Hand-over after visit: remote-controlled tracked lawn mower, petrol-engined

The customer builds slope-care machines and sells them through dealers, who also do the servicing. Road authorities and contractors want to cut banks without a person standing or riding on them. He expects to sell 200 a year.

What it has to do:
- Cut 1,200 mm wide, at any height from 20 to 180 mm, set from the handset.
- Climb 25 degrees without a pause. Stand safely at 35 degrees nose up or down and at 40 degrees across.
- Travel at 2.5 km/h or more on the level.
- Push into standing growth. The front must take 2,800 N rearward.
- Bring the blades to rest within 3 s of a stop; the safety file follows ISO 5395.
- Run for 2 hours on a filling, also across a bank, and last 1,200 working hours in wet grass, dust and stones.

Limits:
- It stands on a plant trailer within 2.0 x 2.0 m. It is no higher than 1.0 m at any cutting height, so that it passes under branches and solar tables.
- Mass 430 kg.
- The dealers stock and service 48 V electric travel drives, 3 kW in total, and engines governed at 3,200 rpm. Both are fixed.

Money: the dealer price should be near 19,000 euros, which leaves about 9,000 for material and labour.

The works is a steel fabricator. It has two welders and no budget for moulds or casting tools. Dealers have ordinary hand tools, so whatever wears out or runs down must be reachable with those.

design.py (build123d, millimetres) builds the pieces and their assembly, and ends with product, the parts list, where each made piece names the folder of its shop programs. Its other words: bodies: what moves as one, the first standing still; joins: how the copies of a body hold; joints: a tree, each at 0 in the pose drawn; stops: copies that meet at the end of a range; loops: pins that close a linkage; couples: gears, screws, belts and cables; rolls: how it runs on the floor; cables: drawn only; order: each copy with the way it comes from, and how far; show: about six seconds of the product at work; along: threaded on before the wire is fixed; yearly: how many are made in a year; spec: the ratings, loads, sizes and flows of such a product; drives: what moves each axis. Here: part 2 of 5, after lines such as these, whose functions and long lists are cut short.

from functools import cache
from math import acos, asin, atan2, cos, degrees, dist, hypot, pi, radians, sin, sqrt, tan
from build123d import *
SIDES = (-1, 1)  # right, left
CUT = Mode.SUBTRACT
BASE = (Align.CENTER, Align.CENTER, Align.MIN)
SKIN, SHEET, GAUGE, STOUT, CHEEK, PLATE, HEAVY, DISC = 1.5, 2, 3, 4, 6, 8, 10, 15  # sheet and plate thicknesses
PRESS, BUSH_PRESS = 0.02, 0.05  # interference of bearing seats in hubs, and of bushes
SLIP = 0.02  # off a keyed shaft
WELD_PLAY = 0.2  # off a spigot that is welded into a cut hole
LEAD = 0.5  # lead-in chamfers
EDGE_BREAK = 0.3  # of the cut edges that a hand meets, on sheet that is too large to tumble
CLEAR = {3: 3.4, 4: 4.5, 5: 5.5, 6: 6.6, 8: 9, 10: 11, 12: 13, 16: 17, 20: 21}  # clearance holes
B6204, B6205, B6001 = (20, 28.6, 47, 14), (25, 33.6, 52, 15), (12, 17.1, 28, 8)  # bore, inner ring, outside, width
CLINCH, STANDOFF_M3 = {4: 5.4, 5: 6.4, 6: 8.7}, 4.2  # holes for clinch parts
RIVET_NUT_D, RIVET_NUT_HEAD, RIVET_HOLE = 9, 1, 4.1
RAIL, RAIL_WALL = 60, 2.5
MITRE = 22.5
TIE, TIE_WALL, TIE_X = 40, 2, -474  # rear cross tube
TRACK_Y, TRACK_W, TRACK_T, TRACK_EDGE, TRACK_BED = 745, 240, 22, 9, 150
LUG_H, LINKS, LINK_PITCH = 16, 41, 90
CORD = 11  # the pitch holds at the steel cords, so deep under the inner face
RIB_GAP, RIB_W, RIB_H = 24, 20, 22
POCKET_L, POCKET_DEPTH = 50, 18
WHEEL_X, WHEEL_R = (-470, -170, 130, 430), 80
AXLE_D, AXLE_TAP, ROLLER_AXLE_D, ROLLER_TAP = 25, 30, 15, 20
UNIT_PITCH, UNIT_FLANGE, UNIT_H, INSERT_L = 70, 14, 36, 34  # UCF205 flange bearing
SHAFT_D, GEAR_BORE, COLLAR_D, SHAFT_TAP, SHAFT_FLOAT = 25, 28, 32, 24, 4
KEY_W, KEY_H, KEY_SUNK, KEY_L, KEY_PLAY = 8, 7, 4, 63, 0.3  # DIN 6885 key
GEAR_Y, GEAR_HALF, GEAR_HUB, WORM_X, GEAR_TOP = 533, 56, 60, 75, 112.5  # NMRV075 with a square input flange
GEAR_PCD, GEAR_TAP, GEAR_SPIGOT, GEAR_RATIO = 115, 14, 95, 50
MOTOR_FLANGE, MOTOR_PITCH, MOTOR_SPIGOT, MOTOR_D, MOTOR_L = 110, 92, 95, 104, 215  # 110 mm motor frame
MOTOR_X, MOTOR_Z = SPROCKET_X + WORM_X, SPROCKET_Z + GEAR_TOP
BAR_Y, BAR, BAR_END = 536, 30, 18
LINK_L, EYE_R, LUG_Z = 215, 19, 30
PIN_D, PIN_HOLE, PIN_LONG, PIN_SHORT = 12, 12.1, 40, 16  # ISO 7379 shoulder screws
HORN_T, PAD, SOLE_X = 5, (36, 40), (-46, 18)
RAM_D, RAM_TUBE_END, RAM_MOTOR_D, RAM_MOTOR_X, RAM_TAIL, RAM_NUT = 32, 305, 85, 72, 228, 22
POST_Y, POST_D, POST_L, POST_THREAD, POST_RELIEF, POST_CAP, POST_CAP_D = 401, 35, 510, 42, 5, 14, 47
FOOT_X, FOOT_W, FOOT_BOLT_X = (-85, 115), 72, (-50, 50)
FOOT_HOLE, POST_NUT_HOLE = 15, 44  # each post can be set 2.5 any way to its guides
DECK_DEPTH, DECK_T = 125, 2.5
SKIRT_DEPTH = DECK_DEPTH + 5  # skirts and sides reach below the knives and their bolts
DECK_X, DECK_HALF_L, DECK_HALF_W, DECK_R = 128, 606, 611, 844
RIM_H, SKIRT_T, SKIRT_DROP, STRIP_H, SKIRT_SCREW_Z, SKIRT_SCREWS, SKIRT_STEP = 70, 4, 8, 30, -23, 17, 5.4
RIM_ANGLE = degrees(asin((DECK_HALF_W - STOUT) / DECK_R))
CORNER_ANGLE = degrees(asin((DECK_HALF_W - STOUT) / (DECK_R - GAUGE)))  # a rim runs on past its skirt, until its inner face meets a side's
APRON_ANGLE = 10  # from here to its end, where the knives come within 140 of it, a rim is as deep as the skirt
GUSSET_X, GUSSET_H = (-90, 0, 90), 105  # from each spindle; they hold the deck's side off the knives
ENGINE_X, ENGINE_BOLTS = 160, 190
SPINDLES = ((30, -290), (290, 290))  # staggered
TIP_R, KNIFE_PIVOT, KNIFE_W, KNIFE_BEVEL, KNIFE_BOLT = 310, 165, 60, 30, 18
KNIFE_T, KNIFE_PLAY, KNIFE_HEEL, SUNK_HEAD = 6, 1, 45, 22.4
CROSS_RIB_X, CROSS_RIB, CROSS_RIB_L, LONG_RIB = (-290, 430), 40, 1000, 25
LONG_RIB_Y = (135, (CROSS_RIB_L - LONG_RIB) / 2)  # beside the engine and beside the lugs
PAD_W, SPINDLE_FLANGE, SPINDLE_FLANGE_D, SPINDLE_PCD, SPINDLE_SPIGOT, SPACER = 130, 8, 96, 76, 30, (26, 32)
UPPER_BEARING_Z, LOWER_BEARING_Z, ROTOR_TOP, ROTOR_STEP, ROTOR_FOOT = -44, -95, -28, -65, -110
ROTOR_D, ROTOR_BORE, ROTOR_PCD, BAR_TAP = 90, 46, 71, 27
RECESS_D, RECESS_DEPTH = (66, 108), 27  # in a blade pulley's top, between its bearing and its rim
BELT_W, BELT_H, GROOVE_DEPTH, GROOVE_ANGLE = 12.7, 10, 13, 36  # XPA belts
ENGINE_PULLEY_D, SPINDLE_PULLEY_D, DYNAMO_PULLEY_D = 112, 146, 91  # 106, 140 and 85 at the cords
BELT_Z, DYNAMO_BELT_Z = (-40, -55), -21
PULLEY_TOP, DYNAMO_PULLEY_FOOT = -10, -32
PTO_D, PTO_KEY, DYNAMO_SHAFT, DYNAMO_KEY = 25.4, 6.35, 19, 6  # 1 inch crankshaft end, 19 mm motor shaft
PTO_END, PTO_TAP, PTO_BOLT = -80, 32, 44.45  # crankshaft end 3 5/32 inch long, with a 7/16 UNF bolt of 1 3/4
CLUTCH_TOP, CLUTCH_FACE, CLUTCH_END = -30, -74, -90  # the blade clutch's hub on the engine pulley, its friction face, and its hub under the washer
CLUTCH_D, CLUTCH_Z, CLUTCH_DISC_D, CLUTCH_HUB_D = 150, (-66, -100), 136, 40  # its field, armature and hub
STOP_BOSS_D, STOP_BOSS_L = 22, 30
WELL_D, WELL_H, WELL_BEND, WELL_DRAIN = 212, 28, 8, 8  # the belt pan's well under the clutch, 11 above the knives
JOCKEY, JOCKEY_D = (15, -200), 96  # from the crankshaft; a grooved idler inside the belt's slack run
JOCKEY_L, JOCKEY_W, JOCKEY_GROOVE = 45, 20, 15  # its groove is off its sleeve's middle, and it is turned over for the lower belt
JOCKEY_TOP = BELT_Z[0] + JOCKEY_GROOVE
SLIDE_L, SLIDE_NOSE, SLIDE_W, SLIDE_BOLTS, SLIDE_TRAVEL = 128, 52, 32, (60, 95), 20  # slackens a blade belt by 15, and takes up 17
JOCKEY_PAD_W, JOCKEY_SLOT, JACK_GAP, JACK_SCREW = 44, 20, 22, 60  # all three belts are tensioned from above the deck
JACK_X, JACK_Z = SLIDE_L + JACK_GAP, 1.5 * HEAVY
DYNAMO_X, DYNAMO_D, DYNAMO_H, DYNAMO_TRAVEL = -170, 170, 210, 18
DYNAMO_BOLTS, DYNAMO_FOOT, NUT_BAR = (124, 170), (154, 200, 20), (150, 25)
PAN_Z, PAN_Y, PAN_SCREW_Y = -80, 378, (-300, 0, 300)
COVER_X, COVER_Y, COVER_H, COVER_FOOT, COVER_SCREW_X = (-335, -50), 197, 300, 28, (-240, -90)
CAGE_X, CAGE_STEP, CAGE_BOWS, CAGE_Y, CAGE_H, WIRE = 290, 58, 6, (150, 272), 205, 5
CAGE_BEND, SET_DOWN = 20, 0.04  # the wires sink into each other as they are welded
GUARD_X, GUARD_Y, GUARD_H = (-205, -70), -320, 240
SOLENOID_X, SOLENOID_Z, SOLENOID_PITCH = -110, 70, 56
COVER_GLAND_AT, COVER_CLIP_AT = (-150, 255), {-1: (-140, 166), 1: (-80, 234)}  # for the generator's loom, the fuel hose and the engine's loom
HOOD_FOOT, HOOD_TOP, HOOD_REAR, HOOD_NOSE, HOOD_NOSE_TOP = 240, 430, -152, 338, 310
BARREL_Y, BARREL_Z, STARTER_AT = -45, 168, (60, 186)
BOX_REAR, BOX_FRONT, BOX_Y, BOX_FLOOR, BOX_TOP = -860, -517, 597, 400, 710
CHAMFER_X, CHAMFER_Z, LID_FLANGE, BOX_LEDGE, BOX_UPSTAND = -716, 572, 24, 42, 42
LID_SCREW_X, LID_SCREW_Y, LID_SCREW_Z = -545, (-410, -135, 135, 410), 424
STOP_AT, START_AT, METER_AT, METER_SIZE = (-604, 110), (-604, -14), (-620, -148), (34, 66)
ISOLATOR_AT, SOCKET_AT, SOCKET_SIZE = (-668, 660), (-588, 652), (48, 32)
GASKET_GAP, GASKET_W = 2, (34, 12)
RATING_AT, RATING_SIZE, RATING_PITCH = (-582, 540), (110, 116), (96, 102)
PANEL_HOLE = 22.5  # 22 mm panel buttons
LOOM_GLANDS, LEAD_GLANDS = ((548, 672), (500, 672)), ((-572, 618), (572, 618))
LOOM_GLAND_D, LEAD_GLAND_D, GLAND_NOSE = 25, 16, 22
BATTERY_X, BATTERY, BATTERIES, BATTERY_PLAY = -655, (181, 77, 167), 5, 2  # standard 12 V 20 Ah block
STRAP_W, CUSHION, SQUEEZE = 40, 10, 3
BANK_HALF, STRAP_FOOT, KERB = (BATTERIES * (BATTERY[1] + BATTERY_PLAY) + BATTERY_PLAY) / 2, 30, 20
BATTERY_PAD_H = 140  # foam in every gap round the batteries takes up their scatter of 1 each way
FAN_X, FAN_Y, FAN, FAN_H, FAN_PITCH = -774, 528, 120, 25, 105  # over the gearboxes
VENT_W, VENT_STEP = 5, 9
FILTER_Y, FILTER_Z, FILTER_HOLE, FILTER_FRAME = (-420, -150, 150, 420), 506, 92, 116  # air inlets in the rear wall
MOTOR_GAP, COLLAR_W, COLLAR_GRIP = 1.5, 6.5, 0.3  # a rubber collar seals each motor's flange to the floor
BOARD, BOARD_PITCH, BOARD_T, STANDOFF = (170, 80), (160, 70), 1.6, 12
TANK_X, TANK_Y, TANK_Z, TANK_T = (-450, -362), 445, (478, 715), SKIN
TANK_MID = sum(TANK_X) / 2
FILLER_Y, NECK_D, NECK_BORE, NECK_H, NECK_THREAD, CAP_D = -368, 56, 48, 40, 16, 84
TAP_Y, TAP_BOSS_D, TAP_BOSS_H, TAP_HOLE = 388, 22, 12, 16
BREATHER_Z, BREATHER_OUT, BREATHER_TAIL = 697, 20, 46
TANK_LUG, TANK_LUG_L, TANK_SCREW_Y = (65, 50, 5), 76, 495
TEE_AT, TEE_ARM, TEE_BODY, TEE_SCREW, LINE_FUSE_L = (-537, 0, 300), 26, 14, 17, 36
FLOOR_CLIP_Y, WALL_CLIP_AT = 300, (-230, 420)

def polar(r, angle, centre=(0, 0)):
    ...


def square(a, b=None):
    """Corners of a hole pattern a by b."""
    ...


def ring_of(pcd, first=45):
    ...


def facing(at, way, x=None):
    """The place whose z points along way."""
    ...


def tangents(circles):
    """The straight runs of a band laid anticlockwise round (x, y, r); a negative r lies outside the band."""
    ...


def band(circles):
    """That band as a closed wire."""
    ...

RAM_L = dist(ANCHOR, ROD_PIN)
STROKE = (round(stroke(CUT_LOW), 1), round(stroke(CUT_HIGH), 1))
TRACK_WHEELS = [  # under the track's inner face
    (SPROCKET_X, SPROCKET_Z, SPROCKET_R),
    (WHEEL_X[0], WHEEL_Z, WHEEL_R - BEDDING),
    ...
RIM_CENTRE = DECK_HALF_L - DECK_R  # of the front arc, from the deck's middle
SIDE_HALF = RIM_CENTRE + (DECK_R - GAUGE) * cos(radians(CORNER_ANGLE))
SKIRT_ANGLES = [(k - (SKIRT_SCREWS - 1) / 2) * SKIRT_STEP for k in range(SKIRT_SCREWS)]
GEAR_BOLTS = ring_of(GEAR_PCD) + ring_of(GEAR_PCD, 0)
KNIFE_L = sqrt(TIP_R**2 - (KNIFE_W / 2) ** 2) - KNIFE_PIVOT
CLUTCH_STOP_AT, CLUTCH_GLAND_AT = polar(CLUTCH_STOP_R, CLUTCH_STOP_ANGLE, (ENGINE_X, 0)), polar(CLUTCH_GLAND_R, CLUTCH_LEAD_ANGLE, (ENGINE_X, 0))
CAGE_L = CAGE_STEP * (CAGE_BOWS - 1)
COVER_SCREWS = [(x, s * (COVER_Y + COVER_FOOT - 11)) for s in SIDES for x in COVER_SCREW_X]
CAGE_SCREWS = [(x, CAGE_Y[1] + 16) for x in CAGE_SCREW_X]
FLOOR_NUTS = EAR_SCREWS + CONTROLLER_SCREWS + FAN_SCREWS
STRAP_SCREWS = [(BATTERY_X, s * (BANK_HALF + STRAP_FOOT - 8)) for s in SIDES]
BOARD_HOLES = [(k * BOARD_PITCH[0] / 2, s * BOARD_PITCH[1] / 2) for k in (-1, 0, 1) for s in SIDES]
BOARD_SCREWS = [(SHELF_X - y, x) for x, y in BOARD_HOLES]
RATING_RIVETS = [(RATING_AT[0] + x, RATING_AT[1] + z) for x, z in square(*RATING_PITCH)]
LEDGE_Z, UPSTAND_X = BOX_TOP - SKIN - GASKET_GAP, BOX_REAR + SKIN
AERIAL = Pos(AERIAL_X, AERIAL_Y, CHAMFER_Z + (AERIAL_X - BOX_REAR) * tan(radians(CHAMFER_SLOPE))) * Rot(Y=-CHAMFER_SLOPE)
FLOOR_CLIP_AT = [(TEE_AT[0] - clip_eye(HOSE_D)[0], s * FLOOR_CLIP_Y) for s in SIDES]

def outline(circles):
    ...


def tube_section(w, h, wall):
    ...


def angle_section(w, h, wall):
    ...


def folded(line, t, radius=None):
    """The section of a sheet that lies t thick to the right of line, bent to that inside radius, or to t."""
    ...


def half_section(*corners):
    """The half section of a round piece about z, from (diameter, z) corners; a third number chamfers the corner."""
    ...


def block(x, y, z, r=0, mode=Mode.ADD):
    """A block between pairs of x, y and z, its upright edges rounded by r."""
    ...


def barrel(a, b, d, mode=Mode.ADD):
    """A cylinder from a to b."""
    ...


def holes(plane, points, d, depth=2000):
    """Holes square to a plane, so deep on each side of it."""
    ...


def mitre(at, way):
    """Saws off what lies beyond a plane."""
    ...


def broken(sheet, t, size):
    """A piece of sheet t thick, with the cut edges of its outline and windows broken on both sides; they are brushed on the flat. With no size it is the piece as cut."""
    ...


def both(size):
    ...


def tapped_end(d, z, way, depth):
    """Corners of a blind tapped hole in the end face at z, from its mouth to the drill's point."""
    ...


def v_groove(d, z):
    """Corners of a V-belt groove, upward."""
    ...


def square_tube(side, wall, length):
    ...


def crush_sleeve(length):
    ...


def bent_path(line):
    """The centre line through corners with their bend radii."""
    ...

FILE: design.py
# ---------------------------------------------------------------- deck
@cache
def make_deck_top(edge=EDGE_BREAK):
    with BuildPart() as top:
        with BuildSketch():
            with Locations((DECK_X, 0)):
                Rectangle(2 * DECK_HALF_L, 2 * DECK_HALF_W)
            for s in SIDES:
                with Locations((DECK_X + s * RIM_CENTRE, 0)):
                    Circle(DECK_R, mode=Mode.INTERSECT)
            with Locations((ENGINE_X, 0)):
                Circle(60, mode=CUT)
                with Locations(*square(ENGINE_BOLTS)):
                    Circle(CLEAR[10] / 2, mode=CUT)
            with Locations((DYNAMO_X, 0)):  # slots to tension the generator's belt
                SlotOverall(110, 86, mode=CUT)
                with Locations(*square(*DYNAMO_BOLTS)):
                    SlotCenterToCenter(2 * DYNAMO_TRAVEL, CLEAR[8], mode=CUT)
            with Locations(*[(ENGINE_X + s * JOCKEY[0], s * JOCKEY[1]) for s in SIDES]):  # under the jockeys' pads
                SlotCenterToCenter(2 * SLIDE_TRAVEL, JOCKEY_SLOT, mode=CUT)
            with Locations(*[(0, s * POST_Y) for s in SIDES]):
                Circle(POST_NUT_HOLE / 2, mode=CUT)
                with Locations(*[(x, 0) for x in FOOT_BOLT_X]):
                    Circle(CLEAR[10] / 2, mode=CUT)
            with Locations(*COVER_SCREWS, *CAGE_SCREWS):
                Circle(CLINCH[6] / 2, mode=CUT)
            with Locations(CLUTCH_GLAND_AT):
                Circle((LEAD_GLAND_D + 0.5) / 2, mode=CUT)
        extrude(amount=-DECK_T)
    return broken(top.part, DECK_T, edge)


def rolled_strip(radius, t, z, apron=None, end=RIM_ANGLE):
    """A strip that follows the deck's round end, with the row of skirt screws; one end may be deeper."""
    with BuildPart() as strip:
        for start, (top, foot) in [(-end, z)] + [(APRON_ANGLE, apron)] * bool(apron):
            with BuildSketch(Plane.XZ.rotated((0, 0, start))):
                with Locations((radius + t / 2, (top + foot) / 2)):
                    Rectangle(t, top - foot)
            revolve(axis=Axis.Z, revolution_arc=end - start)
        with Locations(*[facing((*polar(radius, a), SKIRT_SCREW_Z), polar(1, a)) for a in SKIRT_ANGLES]):
            Cylinder(CLEAR[6] / 2, 4 * t, mode=CUT)
    return strip.part


@cache
def make_deck_rim(edge=EDGE_BREAK):
    return broken(rolled_strip(DECK_R - GAUGE, GAUGE, (-DECK_T, -RIM_H), (-RIM_H, -SKIRT_DEPTH), CORNER_ANGLE), GAUGE, edge)


@cache
def make_skirt():
    return rolled_strip(DECK_R, SKIRT_T, (-SKIRT_DROP, -SKIRT_DEPTH))


@cache
def make_skirt_strip(edge=EDGE_BREAK):
    return broken(rolled_strip(DECK_R + SKIRT_T, SHEET, (-SKIRT_DROP, -SKIRT_DROP - STRIP_H)), SHEET, edge)


@cache
def make_deck_side(edge=EDGE_BREAK):
    """Its square end meets the deep end of a rim; both ends are welded to the rims, corner to corner."""
    half = SIDE_HALF
    with BuildPart() as side:
        with BuildSketch(Plane.XZ) as face:
            Polygon((-half, -DECK_T), (-half, -RIM_H), (40 - half, -SKIRT_DEPTH), (half, -SKIRT_DEPTH), (half, -DECK_T), align=None)
            fillet(face.vertices().group_by(Axis.Y)[0].sort_by(Axis.X)[0], 30)
        extrude(amount=STOUT / 2, both=True)
    return broken(side.part, STOUT, edge)


@cache
def make_side_gusset():
    """From the outer long rib to the deck's side, 14 above the knives."""
    inner, outer = LONG_RIB_Y[1] + LONG_RIB / 2, DECK_HALF_W - STOUT
    with BuildPart() as gusset:
        with BuildSketch(Plane.YZ):
            Polygon((inner, -DECK_T), (inner, -LONG_RIB), (outer - 12, -GUSSET_H), (outer, -GUSSET_H), (outer, -DECK_T - 8), (outer - 8, -DECK_T), align=None)
        extrude(amount=STOUT / 2, both=True)
    return gusset.part


@cache
def make_cross_rib():
    with BuildPart() as rib:
        extrude(Plane.XZ * tube_section(CROSS_RIB, CROSS_RIB, TIE_WALL), CROSS_RIB_L / 2, both=True)
        holes(Plane.XY.offset(-CROSS_RIB / 2), [(0, y) for y in PAN_SCREW_Y], RIVET_NUT_D, 10)
    return rib.part


@cache
def make_long_rib():
    return square_tube(LONG_RIB, RAIL_WALL, CROSS_RIB_X[1] - CROSS_RIB_X[0] - CROSS_RIB)


@cache
def make_deck_lug():
    with BuildPart() as lug:
        with BuildSketch(Plane.XZ):
            add(outline([(0, 0, EYE_R), (-38, -LUG_Z, 0), (38, -LUG_Z, 0)]))
            Circle(PIN_HOLE / 2, mode=CUT)
        extrude(amount=PLATE / 2, both=True)
    return lug.part


@cache
def make_hose_guard():
    rear, front = GUARD_X
    with BuildPart() as guard:
        with BuildSketch(Plane.XZ):
            add(outline([(rear, 0, 0), (front, 0, 0), (front - 12, GUARD_H - 12, 12), (rear + 12, GUARD_H - 12, 12)]))
        extrude(amount=HORN_T / 2, both=True)
    return guard.part


@cache
def make_spindle_pad():
    """Reaches from the spindle to the inner long rib, and is welded to rib and top."""
    with BuildPart() as pad:
        block(both(PAD_W), (LONG_RIB_Y[0] + LONG_RIB / 2 - SPINDLES[1][1], PAD_W / 2), (0, -HEAVY), 12)
        holes(Plane.XY, [(0, 0)], SPINDLE_SPIGOT)
        holes(Plane.XY, ring_of(SPINDLE_PCD), 8)
    return pad.part


@cache
def make_spindle_axle():
    """A dead axle under the deck: nothing stands above the deck's top."""
    face, seat, spigot = -DECK_T - HEAVY, B6205[0] - 0.01, SPINDLE_SPIGOT - 0.3
    flange, shoulder, end = face - SPINDLE_FLANGE, UPPER_BEARING_Z + B6205[3], LOWER_BEARING_Z + 1
    with BuildPart() as part:
        revolve(half_section(*tapped_end(10, end, 1, AXLE_TAP)[::-1], (seat, end, 1), (seat, shoulder), (32, shoulder), (32, flange), (SPINDLE_FLANGE_D, flange, LEAD), (SPINDLE_FLANGE_D, face, LEAD),
                             (spigot, face), (spigot, face + 5, 1), (0, face + 5)), Axis.Z)
        holes(Plane.XY, ring_of(SPINDLE_PCD), CLEAR[8])
    return part.part


def spindle_pulley_blank():
    """The pulley as turned."""
    seat, upper, lower = B6205[2] - PRESS, UPPER_BEARING_Z, LOWER_BEARING_Z + B6205[3]
    grooves = [corner for z in sorted(BELT_Z) for corner in v_groove(SPINDLE_PULLEY_D, z)]
    with BuildPart() as pulley:
        revolve(half_section((seat, ROTOR_FOOT, 1), (ROTOR_D, ROTOR_FOOT, 1), (ROTOR_D, ROTOR_STEP), (SPINDLE_PULLEY_D, ROTOR_STEP, LEAD), *grooves, (SPINDLE_PULLEY_D, ROTOR_TOP, LEAD),
                             (seat, ROTOR_TOP, LEAD), (seat, upper), (ROTOR_BORE, upper), (ROTOR_BORE, lower), (seat, lower)), Axis.Z)
    return pulley.part


@cache
def make_spindle_pulley():
    """Pulley and blade hub in one, on two 6205 bearings; each side uses one of its grooves."""
    with BuildPart() as pulley:
        add(spindle_pulley_blank())
        with BuildSketch(Plane.XY.offset(ROTOR_TOP)):
            Circle(RECESS_D[1] / 2)
            Circle(RECESS_D[0] / 2, mode=CUT)
        extrude(amount=-RECESS_DEPTH, mode=CUT)
        with Locations(*ring_of(ROTOR_PCD)):
            add(blind_tap(10, ROTOR_FOOT, BAR_TAP), mode=CUT)
    return pulley.part


def blind_tap(d, z, depth):
    with BuildPart() as hole:
        revolve(half_section((0, z), *tapped_end(d, z, 1, depth)), Axis.Z)
    return hole.part


@cache
def make_spindle_spacer():
    low, high = LOWER_BEARING_Z + B6205[3], UPPER_BEARING_Z
    with BuildPart() as spacer:
        revolve(half_section((SPACER[0], low), (SPACER[1], low, LEAD), (SPACER[1], high, LEAD), (SPACER[0], high)), Axis.Z)
    return spacer.part


@cache
def make_blade_bar(edge=EDGE_BREAK):
    with BuildPart() as bar:
        with BuildSketch():
            add(outline([(-KNIFE_PIVOT, 0, 28), (0, 0, 48), (KNIFE_PIVOT, 0, 28), (0, 0, 48)]))
            with Locations(*[(s * KNIFE_PIVOT, 0) for s in SIDES]):
                Circle(12.5 / 2, mode=CUT)
        extrude(amount=-PLATE)
        with Locations(Plane.XY.offset(-PLATE) * Rot(X=180)), Locations(*ring_of(ROTOR_PCD)):  # sunk, so that the knives swing clear
            CounterSinkHole(CLEAR[10] / 2, SUNK_HEAD / 2, counter_sink_angle=90)
    return broken(bar.part, PLATE, edge)


def knife_blank():
    half = KNIFE_W / 2
    with BuildSketch() as face:
        add(outline([(0, 0, 26), (KNIFE_HEEL, -half, 0), (KNIFE_L, -half, 0), (KNIFE_L - 8, half - 14, 6)]))
        Circle(KNIFE_BOLT / 2 + 0.15, mode=CUT)
    return face.sketch


@cache
def make_knife():
    """Swings on its bolt; the leading edge is ground from the heel to the tip."""
    half, run = KNIFE_W / 2, KNIFE_T / tan(radians(KNIFE_BEVEL))
    with BuildPart() as knife:
        extrude(knife_blank(), KNIFE_T)
        with BuildSketch(Plane.YZ):
            Polygon((-half, 0), (run - half, KNIFE_T), (-half, KNIFE_T), align=None)
        extrude(amount=TIP_R, both=True, mode=CUT)
    return knife.part


def keyed_pulley(d, foot, grooves, bore, key):
    with BuildPart() as pulley:
        revolve(half_section((bore, foot, LEAD), (d, foot, LEAD), *[corner for z in sorted(grooves) for corner in v_groove(d, z)], (d, PULLEY_TOP, LEAD), (bore, PULLEY_TOP, LEAD)), Axis.Z)
        block((0, bore / 2 + key / 2), both(key), (foot, PULLEY_TOP), mode=CUT)
    return pulley.part


@cache
def make_engine_pulley():
    """Drives the generator whenever the engine runs; the blades are driven through the clutch under it."""
    return keyed_pulley(ENGINE_PULLEY_D, CLUTCH_TOP, (DYNAMO_BELT_Z,), PTO_D, PTO_KEY)


@cache
def make_clutch_stop_boss():
    """Welded under the deck's top; the clutch's stop pin is screwed into it, and comes out to let the belts pass."""
    with BuildPart() as boss:
        revolve(half_section((10, 0), (STOP_BOSS_D, 0, LEAD), (STOP_BOSS_D, STOP_BOSS_L, LEAD), (10, STOP_BOSS_L)), Axis.Z)
    return boss.part


@cache
def make_generator_pulley():
    return keyed_pulley(DYNAMO_PULLEY_D, DYNAMO_PULLEY_FOOT, (DYNAMO_BELT_Z,), DYNAMO_SHAFT, DYNAMO_KEY)

@cache
def make_jockey_pad():
    """On the deck's top; x runs from the jockey pulley's axle toward the jack screw."""
    with BuildPart() as pad:
        with BuildSketch():
            add(outline([(-SLIDE_TRAVEL, 0, JOCKEY_PAD_W / 2), (JACK_X, -SLIDE_W / 2, 0), (JACK_X, SLIDE_W / 2, 0)]))
            SlotCenterToCenter(2 * SLIDE_TRAVEL, JOCKEY_SLOT, mode=CUT)
            with Locations(*[(x, 0) for x in SLIDE_BOLTS]):
                Circle(8 / 2, mode=CUT)
        extrude(amount=HEAVY)
    return pad.part


@cache
def make_jockey_slide():
    """Its nose keeps the pad's slot shut."""
    with BuildPart() as slide:
        with BuildSketch():
            add(outline([(SLIDE_W / 2 - SLIDE_NOSE, 0, SLIDE_W / 2), (SLIDE_L, -SLIDE_W / 2, 0), (SLIDE_L, SLIDE_W / 2, 0)]))
            Circle(10 / 2, mode=CUT)
            with Locations((sum(SLIDE_BOLTS) / 2, 0)):
                SlotCenterToCenter(SLIDE_BOLTS[1] - SLIDE_BOLTS[0] + 2 * SLIDE_TRAVEL, CLEAR[8], mode=CUT)
        extrude(amount=HEAVY)
    return slide.part


@cache
def make_jockey_spacer():
    return crush_sleeve(HEAVY - JOCKEY_TOP)


@cache
def make_jack_lug():
    with BuildPart() as lug:
        with BuildSketch(Plane.YZ):
            add(outline([(-SLIDE_W / 2, 0, 0), (SLIDE_W / 2, 0, 0), (SLIDE_W / 2 - 6, JACK_Z + 6, 6), (6 - SLIDE_W / 2, JACK_Z + 6, 6)]))
            with Locations((0, JACK_Z)):
                Circle(8 / 2, mode=CUT)
        extrude(amount=PLATE)
    return lug.part


@cache
def make_nut_bar():
    """Slides under the deck with two of the generator's bolts."""
    with BuildPart() as bar:
        block(both(NUT_BAR[0]), both(NUT_BAR[1]), (0, -PLATE), 4)
        holes(Plane.XY, [(x, 0) for x in both(DYNAMO_BOLTS[0])], 8)
    return bar.part


@cache
def make_belt_pan(edge=EDGE_BREAK):
    """Shuts the belts off from the cuttings."""
    seat = -DECK_T - CROSS_RIB - RIVET_NUT_HEAD
    rear, front = CROSS_RIB_X[0] + CROSS_RIB / 2 + 4, CROSS_RIB_X[1] - CROSS_RIB / 2 - 4
    flat, wall, top = PAN_Y - 2 * SHEET, PAN_Y - SHEET, -DECK_T - 2
    with BuildPart() as pan:
        line = [(rear - CROSS_RIB - 2, seat), (rear, seat), (rear, PAN_Z), (front, PAN_Z), (front, seat), (front + CROSS_RIB + 2, seat)]
        add(broken(extrude(Plane.XZ * folded(line, SHEET), flat, both=True, mode=Mode.PRIVATE), SHEET, edge))
        sides = [(-wall, top), (-wall, PAN_Z), (wall, PAN_Z), (wall, top)]
        add(broken(extrude(Plane.YZ.offset(rear + 4) * folded(sides, SHEET), front - rear - 8, dir=(1, 0, 0), mode=Mode.PRIVATE), SHEET, edge))
        holes(Plane.XY, SPINDLES, ROTOR_D + 4)
        holes(Plane.XY, [(ENGINE_X, 0)], WELL_D + WELD_PLAY)
        holes(Plane.XY, [(x, y) for x in CROSS_RIB_X for y in PAN_SCREW_Y], CLEAR[6])
    return pan.part


@cache
def make_clutch_well():
    """Welded into the belt pan, with its rim flush inside; it shuts the clutch off from the cuttings, and drains at its middle."""
    outer, inner = WELL_D / 2, WELL_D / 2 - SHEET
    with BuildPart() as well:
        with BuildSketch(Plane.XZ) as section:
            Polygon((WELL_DRAIN / 2, 0), (outer, 0), (outer, WELL_H), (inner, WELL_H), (inner, SHEET), (WELL_DRAIN / 2, SHEET), align=None)
            fillet(section.vertices().sort_by_distance((outer, 0, 0))[0], WELL_BEND + SHEET)
            fillet(section.vertices().sort_by_distance((inner, SHEET, 0))[0], WELL_BEND)
        revolve(axis=Axis.Z)
    return well.part


@cache
def make_generator_cover(edge=EDGE_BREAK):
    foot = COVER_Y + COVER_FOOT
    with BuildPart() as cover:
        line = [(-foot, SKIN), (-COVER_Y, SKIN), (-COVER_Y, COVER_H), (COVER_Y, COVER_H), (COVER_Y, SKIN), (foot, SKIN)]
        extrude(Plane.YZ.offset(COVER_X[0]) * folded(line, SKIN), COVER_X[1] - COVER_X[0], dir=(1, 0, 0))
        with BuildSketch(Plane.XY.offset(COVER_H)):
            with Locations((COVER_X[1] + 400, 0)):
                Circle(437)
        extrude(amount=-2 * SKIN, mode=CUT)
        holes(Plane.XY, COVER_SCREWS, CLEAR[6], 10)
        holes(Plane.XZ.offset(-COVER_Y), [(SOLENOID_X + s * SOLENOID_PITCH / 2, SOLENOID_Z) for s in SIDES], CLINCH[4], 10)
        holes(Plane.XZ.offset(-COVER_Y), [COVER_GLAND_AT], LOOM_GLAND_D + 0.5, 10)
        for s in SIDES:
            holes(Plane.XZ.offset(-s * COVER_Y), [COVER_CLIP_AT[s]], CLINCH[5], 10)
    return broken(cover.part, SKIN, edge)


def wire_form(line):
    with BuildPart() as wire:
        path = bent_path(line)
        with BuildSketch(Plane(path @ 0, z_dir=path % 0)):
            Circle(WIRE / 2)
        sweep(path=path)
    return wire.part


def bow_line():
    return [((CAGE_Y[0], CAGE_H), 0), ((CAGE_Y[1], CAGE_H), CAGE_BEND), ((CAGE_Y[1], GAUGE), 0)]


def cage_hoop_line():
    side, end = CAGE_Y[1] + WIRE - SET_DOWN, CAGE_BEND + 2
    return [((-end, CAGE_Y[0]), 0), ((-end, side), CAGE_BEND), ((CAGE_L + end, side), CAGE_BEND), ((CAGE_L + end, CAGE_Y[0] - 100), 0)]


@cache
def make_cage_bow():
    return wire_form(bow_line())


@cache
def make_cage_hoop():
    return wire_form(cage_hoop_line())


@cache
def make_cage_spine():
    with BuildPart() as wire:
        barrel((-8, 0, 0), (CAGE_L + 8, 0, 0), WIRE)
    return wire.part


@cache
def make_cage_foot():
    with BuildPart() as foot:
        block((CAGE_X - 12, CAGE_X + CAGE_L + 12), (CAGE_Y[1] - 10, CAGE_Y[1] + 28), (0, GAUGE), 4)
        holes(Plane.XY, CAGE_SCREWS, CLEAR[6])
    return foot.part


# ---------------------------------------------------------------- control box
@cache
def make_box_tub(edge=EDGE_BREAK):
    low, half = BOX_FLOOR - SHEET, BOX_Y - SHEET
    with BuildPart() as tub:
        line = [(BOX_FRONT - BOX_LEDGE, LEDGE_Z), (BOX_FRONT, LEDGE_Z), (BOX_FRONT, low), (UPSTAND_X, low), (UPSTAND_X, low + BOX_UPSTAND)]
        extrude(Plane.XZ * folded(line, SHEET), half, both=True)
        for s in SIDES:  # the motors stand up through the floor
            block(*[[middle + v for v in both(MOTOR_FLANGE + 2 * MOTOR_GAP)] for middle in (MOTOR_X, s * GEAR_Y)], (low, BOX_FLOOR), 6, CUT)
        floor, front = Plane.XY.offset(BOX_FLOOR), Plane.YZ.offset(BOX_FRONT)
        with BuildSketch(floor):  # the fans draw air in through the lid's filters, and blow it down over the gearboxes
            for y in range(-5 * VENT_STEP, 6 * VENT_STEP, VENT_STEP):
                with Locations(*[(FAN_X, s * FAN_Y + y) for s in SIDES]):
                    SlotOverall(round(2 * sqrt((FAN / 2 - 4) ** 2 - y**2)), VENT_W)
        extrude(amount=-SHEET, mode=CUT)
        holes(floor, FLOOR_NUTS, CLINCH[4], 5)
        holes(floor, STRAP_SCREWS + FLOOR_CLIP_AT, CLINCH[5], 5)
        holes(floor, BOARD_SCREWS, STANDOFF_M3, 5)
        holes(Plane.XY.offset(LEDGE_Z), [(LID_SCREW_X, y) for y in LID_SCREW_Y], CLINCH[5], 5)
        holes(Plane.YZ.offset(UPSTAND_X), [(y, LID_SCREW_Z) for y in LID_SCREW_Y], CLINCH[5], 5)
        holes(front, [WALL_CLIP_AT], CLINCH[5], 5)
        holes(front, LOOM_GLANDS, LOOM_GLAND_D + 0.5, 5)
        holes(front, LEAD_GLANDS, LEAD_GLAND_D + 0.5, 5)
    return broken(tub.part, SHEET, edge)


def end_wall():
    """The outline of the box's ends, inside the lid."""
    inset = SKIN * tan(radians(MITRE))
    with BuildSketch() as face:
        Polygon((BOX_FRONT, BOX_FLOOR - SHEET), (BOX_FRONT, LEDGE_Z), (CHAMFER_X + inset + 0.3 - GASKET_GAP, LEDGE_Z), (UPSTAND_X, CHAMFER_Z - inset - 0.3), (UPSTAND_X, BOX_FLOOR - SHEET), align=None)
        fillet(face.vertices(), 2 * SHEET)
    return face.sketch


@cache
def make_box_end(edge=EDGE_BREAK):
    with BuildPart() as end:
        extrude(Plane.XZ * end_wall(), SHEET / 2, both=True)
    return broken(end.part, SHEET, edge)


@cache
def make_switch_end(edge=EDGE_BREAK):
    with BuildPart() as end:
        with BuildSketch(Plane.XZ):
            add(end_wall())
            with Locations(ISOLATOR_AT):
                Circle(PANEL_HOLE / 2, mode=CUT)
            with Locations(SOCKET_AT):
                Rectangle(SOCKET_SIZE[0] + 0.2, SOCKET_SIZE[1] + 0.2, mode=CUT)
            with Locations(*RATING_RIVETS):
                Circle(RIVET_HOLE / 2, mode=CUT)
        extrude(amount=SHEET / 2, both=True)
    return broken(end.part, SHEET, edge)


@cache
def make_box_lid(edge=EDGE_BREAK):
    """Top, sloping back and rear wall in one; the last two are flanged round the box's ends."""
    line = [(BOX_REAR, BOX_FLOOR), (BOX_REAR, CHAMFER_Z), (CHAMFER_X, BOX_TOP), (BOX_FRONT, BOX_TOP)]
    half = BOX_Y + 2 * SKIN
    channel = folded([(-half, -LID_FLANGE), (-half, 0), (half, 0), (half, -LID_FLANGE)], SKIN)
    with BuildPart() as lid:
        add(broken(extrude(Plane.XZ * folded(line, SKIN), BOX_Y, both=True, mode=Mode.PRIVATE), SKIN, edge))
        for (a, b), start, stop in ((line[:2], 0, 11), (line[1:3], 11, 5)):
            way = Vector(b[0] - a[0], 0, b[1] - a[1]).normalized()
            flanges = extrude(Plane(Vector(a[0], 0, a[1]) + way * start, x_dir=(0, 1, 0), z_dir=way) * channel, dist(a, b) - start - stop, dir=way, mode=Mode.PRIVATE)
            add(broken(flanges, SKIN, edge))
        top = Plane.XY.offset(BOX_TOP)
        holes(top, [STOP_AT, START_AT], PANEL_HOLE, 5)
        block([METER_AT[0] + x for x in both(METER_SIZE[0] + 0.2)], [METER_AT[1] + y for y in both(METER_SIZE[1] + 0.2)], (LEDGE_Z, BOX_TOP), mode=CUT)
        holes(top, [(LID_SCREW_X, y) for y in LID_SCREW_Y], CLEAR[6], 5)
        holes(Plane.YZ.offset(BOX_REAR), [(y, LID_SCREW_Z) for y in LID_SCREW_Y], CLEAR[6], 5)
        for y in FILTER_Y:
            block((BOX_REAR, UPSTAND_X), *[[middle + v for v in both(FILTER_HOLE + 0.2)] for middle in (y, FILTER_Z)], mode=CUT)
        holes(Plane(AERIAL), [(0, 0)], 10.5, 5)
    return lid.part


@cache
def make_lid_gasket():
    """Stuck under the lid's top; the front ledge and the edges of both ends press a third into it."""
    rear, front = CHAMFER_X + 2 * SKIN, BOX_FRONT - SHEET
    with BuildPart() as gasket:
        block((rear, front), both(2 * BOX_Y), (0, -GAUGE))
        block((rear - 20, front - GASKET_W[0]), both(2 * (BOX_Y - GASKET_W[1])), (0, -GAUGE), 10, CUT)
        holes(Plane.XY, [(LID_SCREW_X, y) for y in LID_SCREW_Y], CLEAR[6])
    return gasket.part


@cache
def make_motor_collar():
    with BuildPart() as collar:
        with BuildSketch():
            RectangleRounded(MOTOR_FLANGE + 2 * COLLAR_W, MOTOR_FLANGE + 2 * COLLAR_W, 6 + COLLAR_W)
            RectangleRounded(MOTOR_FLANGE - 2 * COLLAR_GRIP, MOTOR_FLANGE - 2 * COLLAR_GRIP, 6 - COLLAR_GRIP, mode=CUT)
        extrude(amount=GAUGE)
    return collar.part


@cache
def make_rating_plate():
    with BuildPart() as plate:
        with BuildSketch(Plane.XZ):
            RectangleRounded(*RATING_SIZE, 5)
            with Locations(*square(*RATING_PITCH)):
                Circle(RIVET_HOLE / 2, mode=CUT)
        extrude(amount=SKIN)
    return plate.part


@cache
def make_battery_kerb():
    with BuildPart() as kerb:
        extrude(Plane.XZ * angle_section(KERB, KERB, GAUGE), BANK_HALF, both=True)
    return kerb.part


@cache
def make_battery_strap():
    side, top, foot = BANK_HALF + SHEET, BATTERY[2] + CUSHION - SQUEEZE + SHEET, BANK_HALF + STRAP_FOOT + 2
    with BuildPart() as strap:
        extrude(Plane.YZ * folded([(-foot, SHEET), (-side, SHEET), (-side, top), (side, top), (side, SHEET), (foot, SHEET)], SHEET), STRAP_W / 2, both=True)
        holes(Plane.XY, [(0, y) for _, y in STRAP_SCREWS], CLEAR[5], 5)
    return strap.part


@cache
def make_battery_cushion():
    with BuildPart() as cushion:
        block(both(STRAP_W), both(2 * BANK_HALF - 10), (0, CUSHION), 3)
    return cushion.part


@cache
def make_battery_pad():
    with BuildPart() as pad:
        block(both(STRAP_W), both(BATTERY_PAD_H), (0, GAUGE), 3)
    return pad.part


@cache
def make_kerb_pad():
    with BuildPart() as pad:
        block(both(2 * BANK_HALF - 10), both(KERB - 4), (0, GAUGE), 3)
    return pad.part


@cache
def make_relay_board():
    with BuildPart() as board:
        with BuildSketch():
            Rectangle(*BOARD)
            with Locations(*BOARD_HOLES):
                Circle(3.2 / 2, mode=CUT)
        extrude(amount=BOARD_T)
    return board.part


# ---------------------------------------------------------------- fuel tank
@cache
def make_tank_front(edge=EDGE_BREAK):
    """Top, front and bottom."""
    (back, front), (low, high) = TANK_X, TANK_Z
    with BuildPart() as shell:
        add(broken(extrude(Plane.XZ * folded([(back, high), (front, high), (front, low), (back, low)], TANK_T), TANK_Y, both=True, mode=Mode.PRIVATE), TANK_T, edge))
        holes(Plane.XY.offset(high), [(TANK_MID, FILLER_Y)], NECK_D - 4, 5)
        holes(Plane.XY.offset(low), [(TANK_MID, s * TAP_Y) for s in SIDES], TAP_HOLE, 5)
    return shell.part


@cache
def make_tank_back():
    """Back and both ends, welded in all round."""
    (back, front), (low, high) = TANK_X, TANK_Z
    with BuildPart() as shell:
        extrude(Plane.XY.offset(low + TANK_T) * folded([(front - TANK_T, -TANK_Y), (back, -TANK_Y), (back, TANK_Y), (front - TANK_T, TANK_Y)], TANK_T), high - low - 2 * TANK_T, dir=(0, 0, 1))
        fillet(shell.edges().filter_by(Axis.Y).group_by(Axis.X)[-1], TANK_T)
        holes(Plane.YZ.offset(back), [(s * TAP_Y, BREATHER_Z) for s in SIDES], TAP_HOLE, 5)
    return shell.part


@cache
def make_filler_neck():
    spigot, crest = NECK_D - 4 - WELD_PLAY, NECK_H - NECK_THREAD
    with BuildPart() as neck:
        revolve(half_section((NECK_BORE, -TANK_T), (spigot, -TANK_T), (spigot, 0), (NECK_D, 0), (NECK_D, crest - 5), (NECK_D - 3, crest - 5), (NECK_D - 3, crest), (NECK_D, crest), (NECK_D, NECK_H, 1.5),
                             (NECK_BORE, NECK_H, LEAD)), Axis.Z)
    return neck.part


@cache
def make_tap_boss():
    with BuildPart() as boss:
        revolve(half_section((10, -TANK_T), (TAP_HOLE - WELD_PLAY, -TANK_T), (TAP_HOLE - WELD_PLAY, 0), (TAP_BOSS_D, 0), (TAP_BOSS_D, TAP_BOSS_H, LEAD), (10, TAP_BOSS_H)), Axis.Z)
    return boss.part


@cache
def make_tank_lug():
    """Spans an end of the tank from corner to corner, and stands on the rail."""
    with BuildPart() as lug:
        extrude(Plane.XZ * angle_section(*TANK_LUG), TANK_LUG_L / 2, both=True)
        holes(Plane.XY, [(TANK_SCREW_Y - TANK_Y, 0)], CLEAR[12], 6)
    return lug.part


@cache
def make_tee_guard():
    """Hangs under the box, and carries the fuel tee; it is drawn about the tee's screw."""
    top = BOX_FLOOR - SHEET - TEE_AT[2] + TEE_SCREW
    with BuildPart() as guard:
        with BuildSketch(Plane.YZ):
            add(outline([(-45, top, 0), (-24, -4, 10), (24, -4, 10), (45, top, 0)]))
            Circle(5 / 2, mode=CUT)
        extrude(amount=-CHEEK)
    return guard.part


# ---------------------------------------------------------------- standard parts
def hex_socket(across, top, depth):
    with BuildSketch(Plane.XY.offset(top)) as socket:
        RegularPolygon(across / 2, 6, major_radius=False)
    extrude(socket.sketch, -depth, mode=CUT)


def hexagon(across, z):
    with BuildSketch(Plane.XY.offset(z[0])) as head:
        RegularPolygon(across / 2, 6, major_radius=False)
    extrude(head.sketch, z[1] - z[0])


@cache
def cap_screw(d, length):
    head, key = {4: (7, 3), 5: (8.5, 4), 6: (10, 5), 8: (13, 6), 10: (16, 8), 12: (18, 10)}[d]
    with BuildPart() as screw:
        revolve(half_section((0, -length), (d, -length, LEAD), (d, 0), (head, 0), (head, d, d / 10), (0, d)), Axis.Z)
        hex_socket(key, d, 0.55 * d)
    return screw.part


@cache
def button_screw(d, length):
    head, high, key = {3: (5.7, 1.65, 2), 4: (7.6, 2.2, 2.5), 5: (9.5, 2.75, 3), 6: (10.5, 3.3, 4)}[d]
    with BuildPart() as screw:
        revolve(half_section((0, -length), (d, -length, 0.4), (d, 0), (head, 0), (head, 0.2 * high), (0.8 * head, 0.65 * high), (0.5 * head, high), (0, high)), Axis.Z)
        hex_socket(key, high, 0.6 * high)
    return screw.part


@cache
def sunk_screw():
    with BuildPart() as screw:
        revolve(half_section((0, -25), (10, -25, LEAD), (10, (10 - SUNK_HEAD) / 2), (SUNK_HEAD, 0), (0, 0)), Axis.Z)
        hex_socket(6, 0, 4.4)
    return screw.part


ACROSS = {6: 10, 8: 13, 10: 16, 11.1: 16, 12: 18, 16: 24, 20: 30}


@cache
def hex_bolt(d, length):
    with BuildPart() as bolt:
        revolve(half_section((0, -length), (d, -length, LEAD), (d, 0), (0, 0)), Axis.Z)
        hexagon(ACROSS[d], (0, {8: 5.3, 10: 6.4, 11.1: 7, 16: 10}[d]))
    return bolt.part


@cache
def nut(d, locking=False):
    high = {6: 5.2, 8: 6.8, 10: 8.4, 12: 10.8, 16: 14.8, 20: 18}[d]
    with BuildPart() as part:
        hexagon(ACROSS[d], (0, high))
        if locking:
            with Locations((0, 0, high)):
                Cone(0.47 * ACROSS[d], 0.4 * ACROSS[d], 0.3 * d, align=BASE)
        holes(Plane.XY, [(0, 0)], d)
    return part.part


@cache
def ring(bore, outside, high):
    with BuildPart() as part:
        Cylinder(outside / 2, high, align=BASE)
        holes(Plane.XY, [(0, 0)], bore)
    return part.part


def inner_ring(size):
    return ring(size[0], size[1], size[3])


def outer_ring(size):
    return ring(size[1] + 0.1, size[2], size[3])


@cache
def shoulder_screw(shoulder):
    with BuildPart() as screw:
        revolve(half_section((0, -shoulder - 16), (10, -shoulder - 16, LEAD), (10, -shoulder), (PIN_D, -shoulder), (PIN_D, 0), (18, 0), (18, 9, 1), (0, 9)), Axis.Z)
        hex_socket(6, 9, 5)
    return screw.part


@cache
def knife_bolt():
    step = -KNIFE_T - KNIFE_PLAY
    with BuildPart() as bolt:
        revolve(half_section((0, step - 25), (12, step - 25, LEAD), (12, step), (KNIFE_BOLT, step), (KNIFE_BOLT, 0), (32, 0), (32, 4, 2), (0, 4)), Axis.Z)
        hex_socket(8, 4, 7)
    return bolt.part


@cache
def parallel_key():
    with BuildPart() as key:
        with BuildSketch(Plane.YZ.offset(-KEY_SUNK)):
            SlotOverall(KEY_L, KEY_W, rotation=90)
        extrude(amount=KEY_H)
    return key.part


@cache
def clinch_nut(d):
    body, high = {4: (7.9, 2), 5: (8.7, 2), 6: (11, 4)}[d]
    with BuildPart() as part:
        revolve(half_section((d, -0.9), (CLINCH[d], -0.9), (CLINCH[d], 0), (body, 0), (body, high), (d, high)), Axis.Z)
    return part.part


@cache
def rivet_nut():
    with BuildPart() as part:
        revolve(half_section((6, -11), (RIVET_NUT_D, -11, LEAD), (RIVET_NUT_D, 0), (13, 0), (13, RIVET_NUT_HEAD), (6, RIVET_NUT_HEAD)), Axis.Z)
    return part.part


@cache
def plate_rivet():
    grip, head = SKIN + SHEET, [(7, 0), (5.6, 1.4), (3, 2.2), (0, 2.4)]
    with BuildPart() as rivet:
        revolve(half_section(*[(d, -grip - z) for d, z in head[::-1]], (4, -grip), (4, 0), *head), Axis.Z)
    return rivet.part


# ---------------------------------------------------------------- rubber track and belts
def track_places(first):
    """A place for each link on the track's inner face, stepped off along the cords: x along it, z out through the tread. Link 0 lies at the sprocket's rear."""
    cords = [(x, z, r + CORD) for x, z, r in TRACK_WHEELS]
    path = Plane.XZ * band(cords)
    start = -radians(tangents(cords)[0][2] % 360 - 270) * cords[0][2]
    places = []
    for k in range(LINKS):
        s = (start + (k + first) * path.length / LINKS) % path.length
        way = path.tangent_at(s, position_mode=PositionMode.LENGTH)
        places.append(facing(path.position_at(s, position_mode=PositionMode.LENGTH), (way.Z, 0, -way.X), -way) * Pos(Z=-CORD))
    return places


@cache
def track_lug():
    edge = TRACK_W / 2 - 1
    with BuildPart() as lug:
        with BuildSketch(Plane.XY.offset(TRACK_T - 6)):
            Polygon((-24, -22), (-24, -34), (-42, -36), (-42, -64), (-18, -66), (-2, -92), (-2, -edge), (31, -edge), (31, -84), (9, -50), (9, -22), align=None)
        extrude(amount=LUG_H + 6, taper=12)
    return lug.part


@cache
def rubber_track():
    start, _, way = tangents(TRACK_WHEELS)[1]
    half = [(0, 0), (RIB_GAP / 2 - 1, 0), (RIB_GAP / 2 + 1, RIB_H), (RIB_GAP / 2 + RIB_W - 5, RIB_H), (RIB_GAP / 2 + RIB_W, 0), (TRACK_BED / 2, 0),
            (TRACK_W / 2, TRACK_EDGE - TRACK_T), (TRACK_W / 2, -TRACK_T), (19, -TRACK_T), (18, 2 - TRACK_T), (17, -TRACK_T)]
    with BuildPart() as track:
        with BuildSketch(Plane((WHEEL_X[1], 0, start[1]), x_dir=(0, 1, 0), z_dir=(1, 0, 0))):
            Polygon(*half[1:], *[(-y, z) for y, z in half[:0:-1]], align=None)
        sweep(path=Plane.XZ * band(TRACK_WHEELS))
        add([place * track_lug() for place in track_places(0.25)] + [place * Rot(Z=180) * track_lug() for place in track_places(0.75)])
        with Locations(*track_places(0)):
            with Locations((0, 0, POCKET_DEPTH / 2 - 4)):  # the sprocket's teeth go in between the steel links
                Box(POCKET_L, RIB_GAP - 4, POCKET_DEPTH + 8, mode=CUT)
            with Locations((0, 0, TRACK_T)):
                Box(34, 5, 12, mode=CUT)
        mitre((0, 0, 0), (0, 0, -1))  # the lugs under the end wheels are pressed flat
    return track.part


def v_belt(circles):
    """A belt whose back lies on the band round those circles."""
    (a, b, way), foot = tangents(circles)[0], BELT_W / 2 - BELT_H * tan(radians(GROOVE_ANGLE / 2))
    with BuildPart() as belt:
        with BuildSketch(Plane((Vector(a) + Vector(b)) / 2, x_dir=polar(1, way + 90), z_dir=polar(1, way))):
            Polygon((0, -BELT_W / 2), (BELT_H, -foot), (BELT_H, foot), (0, BELT_W / 2), align=None)
        sweep(path=band(circles))
    return belt.part


@cache
def blade_belt():
    x, y = SPINDLES[0]
    return v_belt([(0, 0, ENGINE_PULLEY_D / 2), (x - ENGINE_X, y, SPINDLE_PULLEY_D / 2), (*JOCKEY, JOCKEY_D / 2)])


@cache
def generator_belt():
    return v_belt([(0, 0, ENGINE_PULLEY_D / 2), (DYNAMO_X - ENGINE_X, 0, DYNAMO_PULLEY_D / 2)])


@cache
def jockey_sleeve():
    low, high = [z - JOCKEY_GROOVE for z in both(12)]
    with BuildPart() as sleeve:
        revolve(half_section((10.3, 0), (18, 0), (18, high), (26, high), (26, low), (18, low), (18, -JOCKEY_L), (10.3, -JOCKEY_L)), Axis.Z)
    return sleeve.part


@cache
def jockey_wheel():
    (foot, top), (low, high) = [[z - JOCKEY_GROOVE for z in both(width)] for width in (JOCKEY_W, 12.2)]
    with BuildPart() as wheel:
        revolve(half_section((19, foot), (JOCKEY_D, foot, 1), *v_groove(JOCKEY_D, -JOCKEY_GROOVE), (JOCKEY_D, top, 1), (19, top), (19, high), (26.1, high), (26.1, low), (19, low)), Axis.Z)
    return wheel.part


# ---------------------------------------------------------------- track drive units
@cache
def gearbox_case():
    rear, front = -86, 119
    with BuildPart() as case:
        with BuildSketch(Plane.XZ):
            with Locations(((rear + front) / 2, 0)):
                RectangleRounded(front - rear, -2 * rear, 16)
        extrude(amount=GEAR_HALF - 4, both=True)
        barrel((0, -GEAR_HALF, 0), (0, GEAR_HALF, 0), 140)
        barrel((0, -GEAR_HUB, 0), (0, GEAR_HUB, 0), GEAR_SPIGOT)
        barrel((WORM_X, 0, 70), (WORM_X, 0, GEAR_TOP), 76)
        block([WORM_X + x for x in both(MOTOR_FLANGE)], both(MOTOR_FLANGE), (GEAR_TOP - 12, GEAR_TOP), 6)
        with Locations(*[(x, y, 0) for x in (rear, front) for y in range(-36, 37, 18)]):
            Box(14, 10, 132, mode=CUT)  # cooling ribs
        barrel((0, -18, 0), (0, 18, 0), 130, CUT)
        barrel((0, -GEAR_HUB, 0), (0, GEAR_HUB, 0), 45.1, CUT)
        barrel((WORM_X, 0, -74), (WORM_X, 0, GEAR_TOP), 30.1, CUT)
        barrel((WORM_X, 0, -46), (WORM_X, 0, 46), 44, CUT)
        barrel((WORM_X, 0, GEAR_TOP - 50), (WORM_X, 0, GEAR_TOP - 10), 36.1, CUT)
        barrel((WORM_X, 0, GEAR_TOP - 4), (WORM_X, 0, GEAR_TOP), MOTOR_SPIGOT + 0.1, CUT)
        for s in SIDES:
            holes(Plane.XZ.offset(s * GEAR_HALF), GEAR_BOLTS, 8, GEAR_TAP)
        holes(Plane.XY.offset(GEAR_TOP), [(WORM_X + x, y) for x, y in square(MOTOR_PITCH)], 8, 12)
    return case.part


@cache
def worm_wheel():
    with BuildPart() as wheel:
        revolve(half_section((GEAR_BORE, -GEAR_HUB), (45, -GEAR_HUB), (45, -17.9), (68, -17.9), (68, -14), (119, -14, 2), (119, 14, 2), (68, 14), (68, 17.9), (45, 17.9), (45, GEAR_HUB), (GEAR_BORE, GEAR_HUB)), Axis.Z)
        block((0, GEAR_BORE / 2 + KEY_H - KEY_SUNK + KEY_PLAY), both(KEY_W), both(2 * GEAR_HUB), mode=CUT)
    return wheel.part


@cache
def worm():
    step, top, floor = GEAR_TOP - 49.9, GEAR_TOP - 10.1, GEAR_TOP - 44
    with BuildPart() as shaft:
        revolve(half_section((0, -73.9), (30, -73.9), (30, step), (36, step), (36, top), (19, top), (19, floor), (0, floor)), Axis.Z)
        block((0, 12.3), both(6), (floor, GEAR_TOP), mode=CUT)
    return shaft.part


@cache
def motor_stator():
    """Housing, winding, Hall sensors and the brake under the end cap."""
    with BuildPart() as stator:
        block(both(MOTOR_FLANGE), both(MOTOR_FLANGE), (0, HEAVY), 6)
        revolve(half_section((20.1, -3), (MOTOR_SPIGOT, -3), (MOTOR_SPIGOT, 0), (MOTOR_D, 0), (MOTOR_D, 165), (MOTOR_D - 6, 165), (MOTOR_D - 6, MOTOR_L, 6), (0, MOTOR_L), (0, 0.5), (20.1, 0.5)), Axis.Z)
        with Locations((0, 0, 90)), PolarLocations(MOTOR_D / 2, 16, 11.25):
            Box(6, 5, 130, mode=CUT)  # cooling ribs
        block((-MOTOR_D / 2 - 22, -MOTOR_D / 2 + 8), both(50), (110, 160), 4)  # terminal box
        barrel((0, 0, -3), (0, 0, 200), 20.1, CUT)
        barrel((0, 0, 24.9), (0, 0, 145.1), 61, CUT)
        barrel((0, 0, 175), (0, 0, 185), 78, CUT)
        holes(Plane.XY, square(MOTOR_PITCH), CLEAR[8], 12)
    return stator.part


@cache
def motor_rotor():
    with BuildPart() as rotor:
        revolve(half_section((0, -42), (19, -42, 1), (19, -6), (20, -6), (20, 25), (60, 25), (60, 145), (20, 145), (20, 176), (74, 176), (74, 184), (20, 184), (20, 198), (0, 198)), Axis.Z)
        block((0, 12), both(6), (-40, -12))  # its key
    return rotor.part

@cache
def bearing_housing():
    with BuildPart() as housing:
        block(both(95), both(95), (0, UNIT_FLANGE), 12)
        with Locations((0, 0, UNIT_FLANGE)):
            Cone(35, 32, 13, align=BASE)
        holes(Plane.XY, [(0, 0)], 34.1)
        barrel((0, 0, 8.9), (0, 0, 23.1), 44.1, CUT)
        holes(Plane.XY, square(UNIT_PITCH), 12)
    return housing.part


@cache
def bearing_insert():
    low = UNIT_H - INSERT_L
    with BuildPart() as insert:
        revolve(half_section((SHAFT_D, low), (34, low), (34, 9), (44, 9), (44, 23), (34, 23), (34, UNIT_H), (SHAFT_D, UNIT_H)), Axis.Z)
    return insert.part


# ---------------------------------------------------------------- lift units
@cache
def actuator_case():
    """x runs from the anchor pin along the rod; the motor points along -y."""
    with BuildPart() as case:
        barrel((0, -BAR / 2 + 0.3, 0), (0, BAR / 2 - 0.3, 0), 30)
        block((0, 34), both(BAR - 0.6), both(30))
        with BuildSketch(Plane.YZ.offset(34)):
            RectangleRounded(62, 88, 7)
        extrude(amount=74)
        with BuildSketch(Plane.YZ.offset(108)):
            SlotOverall(78, 62, rotation=90)
        extrude(amount=46)
        barrel((RAM_MOTOR_X, -28, 0), (RAM_MOTOR_X, -158, 0), RAM_MOTOR_D)
        barrel((RAM_MOTOR_X, -150, 0), (RAM_MOTOR_X, -160, 0), RAM_MOTOR_D + 4)
        barrel((RAM_MOTOR_X, -160, 0), (RAM_MOTOR_X, -164, 0), 22)
        for s in SIDES:  # screw heads on the motor's cap and on the gear cover
            barrel((RAM_MOTOR_X + s * 30, -160, 0), (RAM_MOTOR_X + s * 30, -163, 0), 9)
            barrel((86, 31, s * 16), (86, 33, s * 16), 8)
        barrel((RAM_TAIL + STROKE[0], 0, 0), (154, 0, 0), 38.2, CUT)
        barrel((100, 0, 0), (RAM_TUBE_END - 14, 0, 0), 16)  # lead screw
        holes(Plane.XZ, [(0, 0)], PIN_HOLE)
    return case.part


@cache
def actuator_tube():
    with BuildPart() as tube:
        with BuildSketch(Plane.YZ.offset(154)):
            SlotOverall(66, 52, rotation=90)
        extrude(amount=RAM_TUBE_END - 154 - 12)
        barrel((154, 0, 0), (RAM_TAIL + RAM_NUT + STROKE[1], 0, 0), 38.2, CUT)
        barrel((154, 0, 0), (RAM_TUBE_END, 0, 0), RAM_D + 0.1, CUT)
    return tube.part


@cache
def actuator_wiper():
    with BuildPart() as wiper:
        with BuildSketch(Plane.YZ.offset(RAM_TUBE_END - 12)):
            SlotOverall(70, 56, rotation=90)
            Circle(RAM_D / 2 + 0.05, mode=CUT)
        extrude(amount=12)
        fillet(wiper.faces().sort_by(Axis.X)[-1].outer_wire().edges(), 3)
    return wiper.part


@cache
def actuator_rod():
    with BuildPart() as rod:
        barrel((RAM_TAIL, 0, 0), (RAM_L + 17, 0, 0), RAM_D)
        barrel((RAM_TAIL, 0, 0), (RAM_TAIL + RAM_NUT, 0, 0), 38)
        barrel((RAM_TAIL, 0, 0), (RAM_L - 40, 0, 0), 16.2, CUT)
        for s in SIDES:
            block((RAM_L - 34, RAM_L + 20), (s * (BAR / 2 - 0.3), s * BAR), both(RAM_D), mode=CUT)
        holes(Plane.XZ, [(RAM_L, 0)], PIN_HOLE)
    return rod.part


# ---------------------------------------------------------------- engine and generator: bought whole
@cache
def engine_block():
    with BuildPart() as engine:
        block(both(ENGINE_BOLTS + 44), both(ENGINE_BOLTS + 44), (0, 30), 20)
        block((-128, 128), (-132, 132), (30, HOOD_FOOT), 70)
        block((-134, 134), (-138, 138), (62, 74), 74)  # sump joint
        with Locations(*[(x, s * 132, 150) for x in (-40, 0, 40) for s in SIDES]):
            Box(6, 14, 160)  # crankcase ribs
        barrel((100, BARREL_Y, BARREL_Z), (262, BARREL_Y, BARREL_Z), 112)
        with Locations(*[(x, BARREL_Y, BARREL_Z) for x in range(140, 260, 13)]):
            Box(4, 160, 144)  # cooling fins
        block((258, 326), (BARREL_Y - 82, BARREL_Y + 92), (BARREL_Z - 66, HOOD_FOOT), 12)
        with Locations(*[(292, BARREL_Y + s * 84 + 5, z) for s in SIDES for z in range(116, 230, 14)]):
            Box(50, 20, 7, mode=CUT)
        barrel((240, BARREL_Y - 70, 178), (240, -178, 178), 38)  # inlet
        barrel((0, 0, 36), (0, 0, HOOD_FOOT - 30), 200, CUT)
        holes(Plane.XY, [(0, 0)], 35.1)
        holes(Plane.XY, square(ENGINE_BOLTS), 10, 26)
    return engine.part


@cache
def crankshaft():
    foot = PTO_END
    with BuildPart() as shaft:
        revolve(half_section((11.1, foot), (PTO_D - SLIP, foot, 1), (PTO_D - SLIP, PULLEY_TOP), (35, PULLEY_TOP), (35, 36.1), (150, 36.1), (150, 100), (35, 100), (35, 146), (150, 146), (150, HOOD_FOOT - 30.1),
                             (35, HOOD_FOOT - 30.1), (35, 270), (228, 270), (228, 320), (50, 320), (50, 345), (0, 345), (0, foot + PTO_TAP), (11.1, foot + PTO_TAP)), Axis.Z)
        block((0, PTO_D / 2 + PTO_KEY / 2 - 0.3), both(PTO_KEY), (foot + 34, PULLEY_TOP - 2))  # its key
        block((PTO_D / 2 - 4, PTO_D / 2 + PTO_KEY / 2 - 0.3), both(PTO_KEY), (foot + 4, foot + 35))
        with Locations((0, 0, 355)), PolarLocations(88, 12):
            Box(50, 3, 70, rotation=(0, 0, 25))  # fan
    return shaft.part


# The blade clutch is drawn engaged. Without current, its leaf springs lift the armature off the rotor and press it on the field's brake plate.
@cache
def clutch_rotor():
    """Keyed to the crankshaft, and clamped with the engine pulley by the crankshaft's bolt."""
    hub, disc, back, rim = CLUTCH_HUB_D, CLUTCH_DISC_D, CLUTCH_FACE - 6, CLUTCH_FACE - 20
    with BuildPart() as rotor:
        revolve(half_section((PTO_D, CLUTCH_END), (hub + 8, CLUTCH_END), (hub + 8, CLUTCH_END + 3), (hub, CLUTCH_END + 3), (hub, back), (disc - 10, back), (disc - 10, rim), (disc, rim), (disc, CLUTCH_FACE),
                             (hub, CLUTCH_FACE), (hub, CLUTCH_TOP - 4), (hub + 8, CLUTCH_TOP - 4), (hub + 8, CLUTCH_TOP), (PTO_D, CLUTCH_TOP, 1)), Axis.Z)
        block((0, PTO_D / 2 + PTO_KEY / 2), both(PTO_KEY), (PTO_END, CLUTCH_TOP), mode=CUT)
    return rotor.part


@cache
def clutch_pulley():
    """Carries both blade belts and the armature, and runs on the rotor's hub."""
    bore, d, top, foot, back = CLUTCH_HUB_D + 0.1, ENGINE_PULLEY_D, BELT_Z[0] + 8, BELT_Z[1] - 8, CLUTCH_FACE + 5
    grooves = [corner for z in sorted(BELT_Z) for corner in v_groove(d, z)]
    with BuildPart() as pulley:
        revolve(half_section((bore, foot), (70, foot), (70, CLUTCH_FACE), (CLUTCH_DISC_D, CLUTCH_FACE), (CLUTCH_DISC_D, back), (96, back), (96, foot), (d, foot), *grooves, (d, top),
                             (bore + 10, top), (bore + 10, CLUTCH_TOP - 4.1), (bore, CLUTCH_TOP - 4.1)), Axis.Z)
    return pulley.part
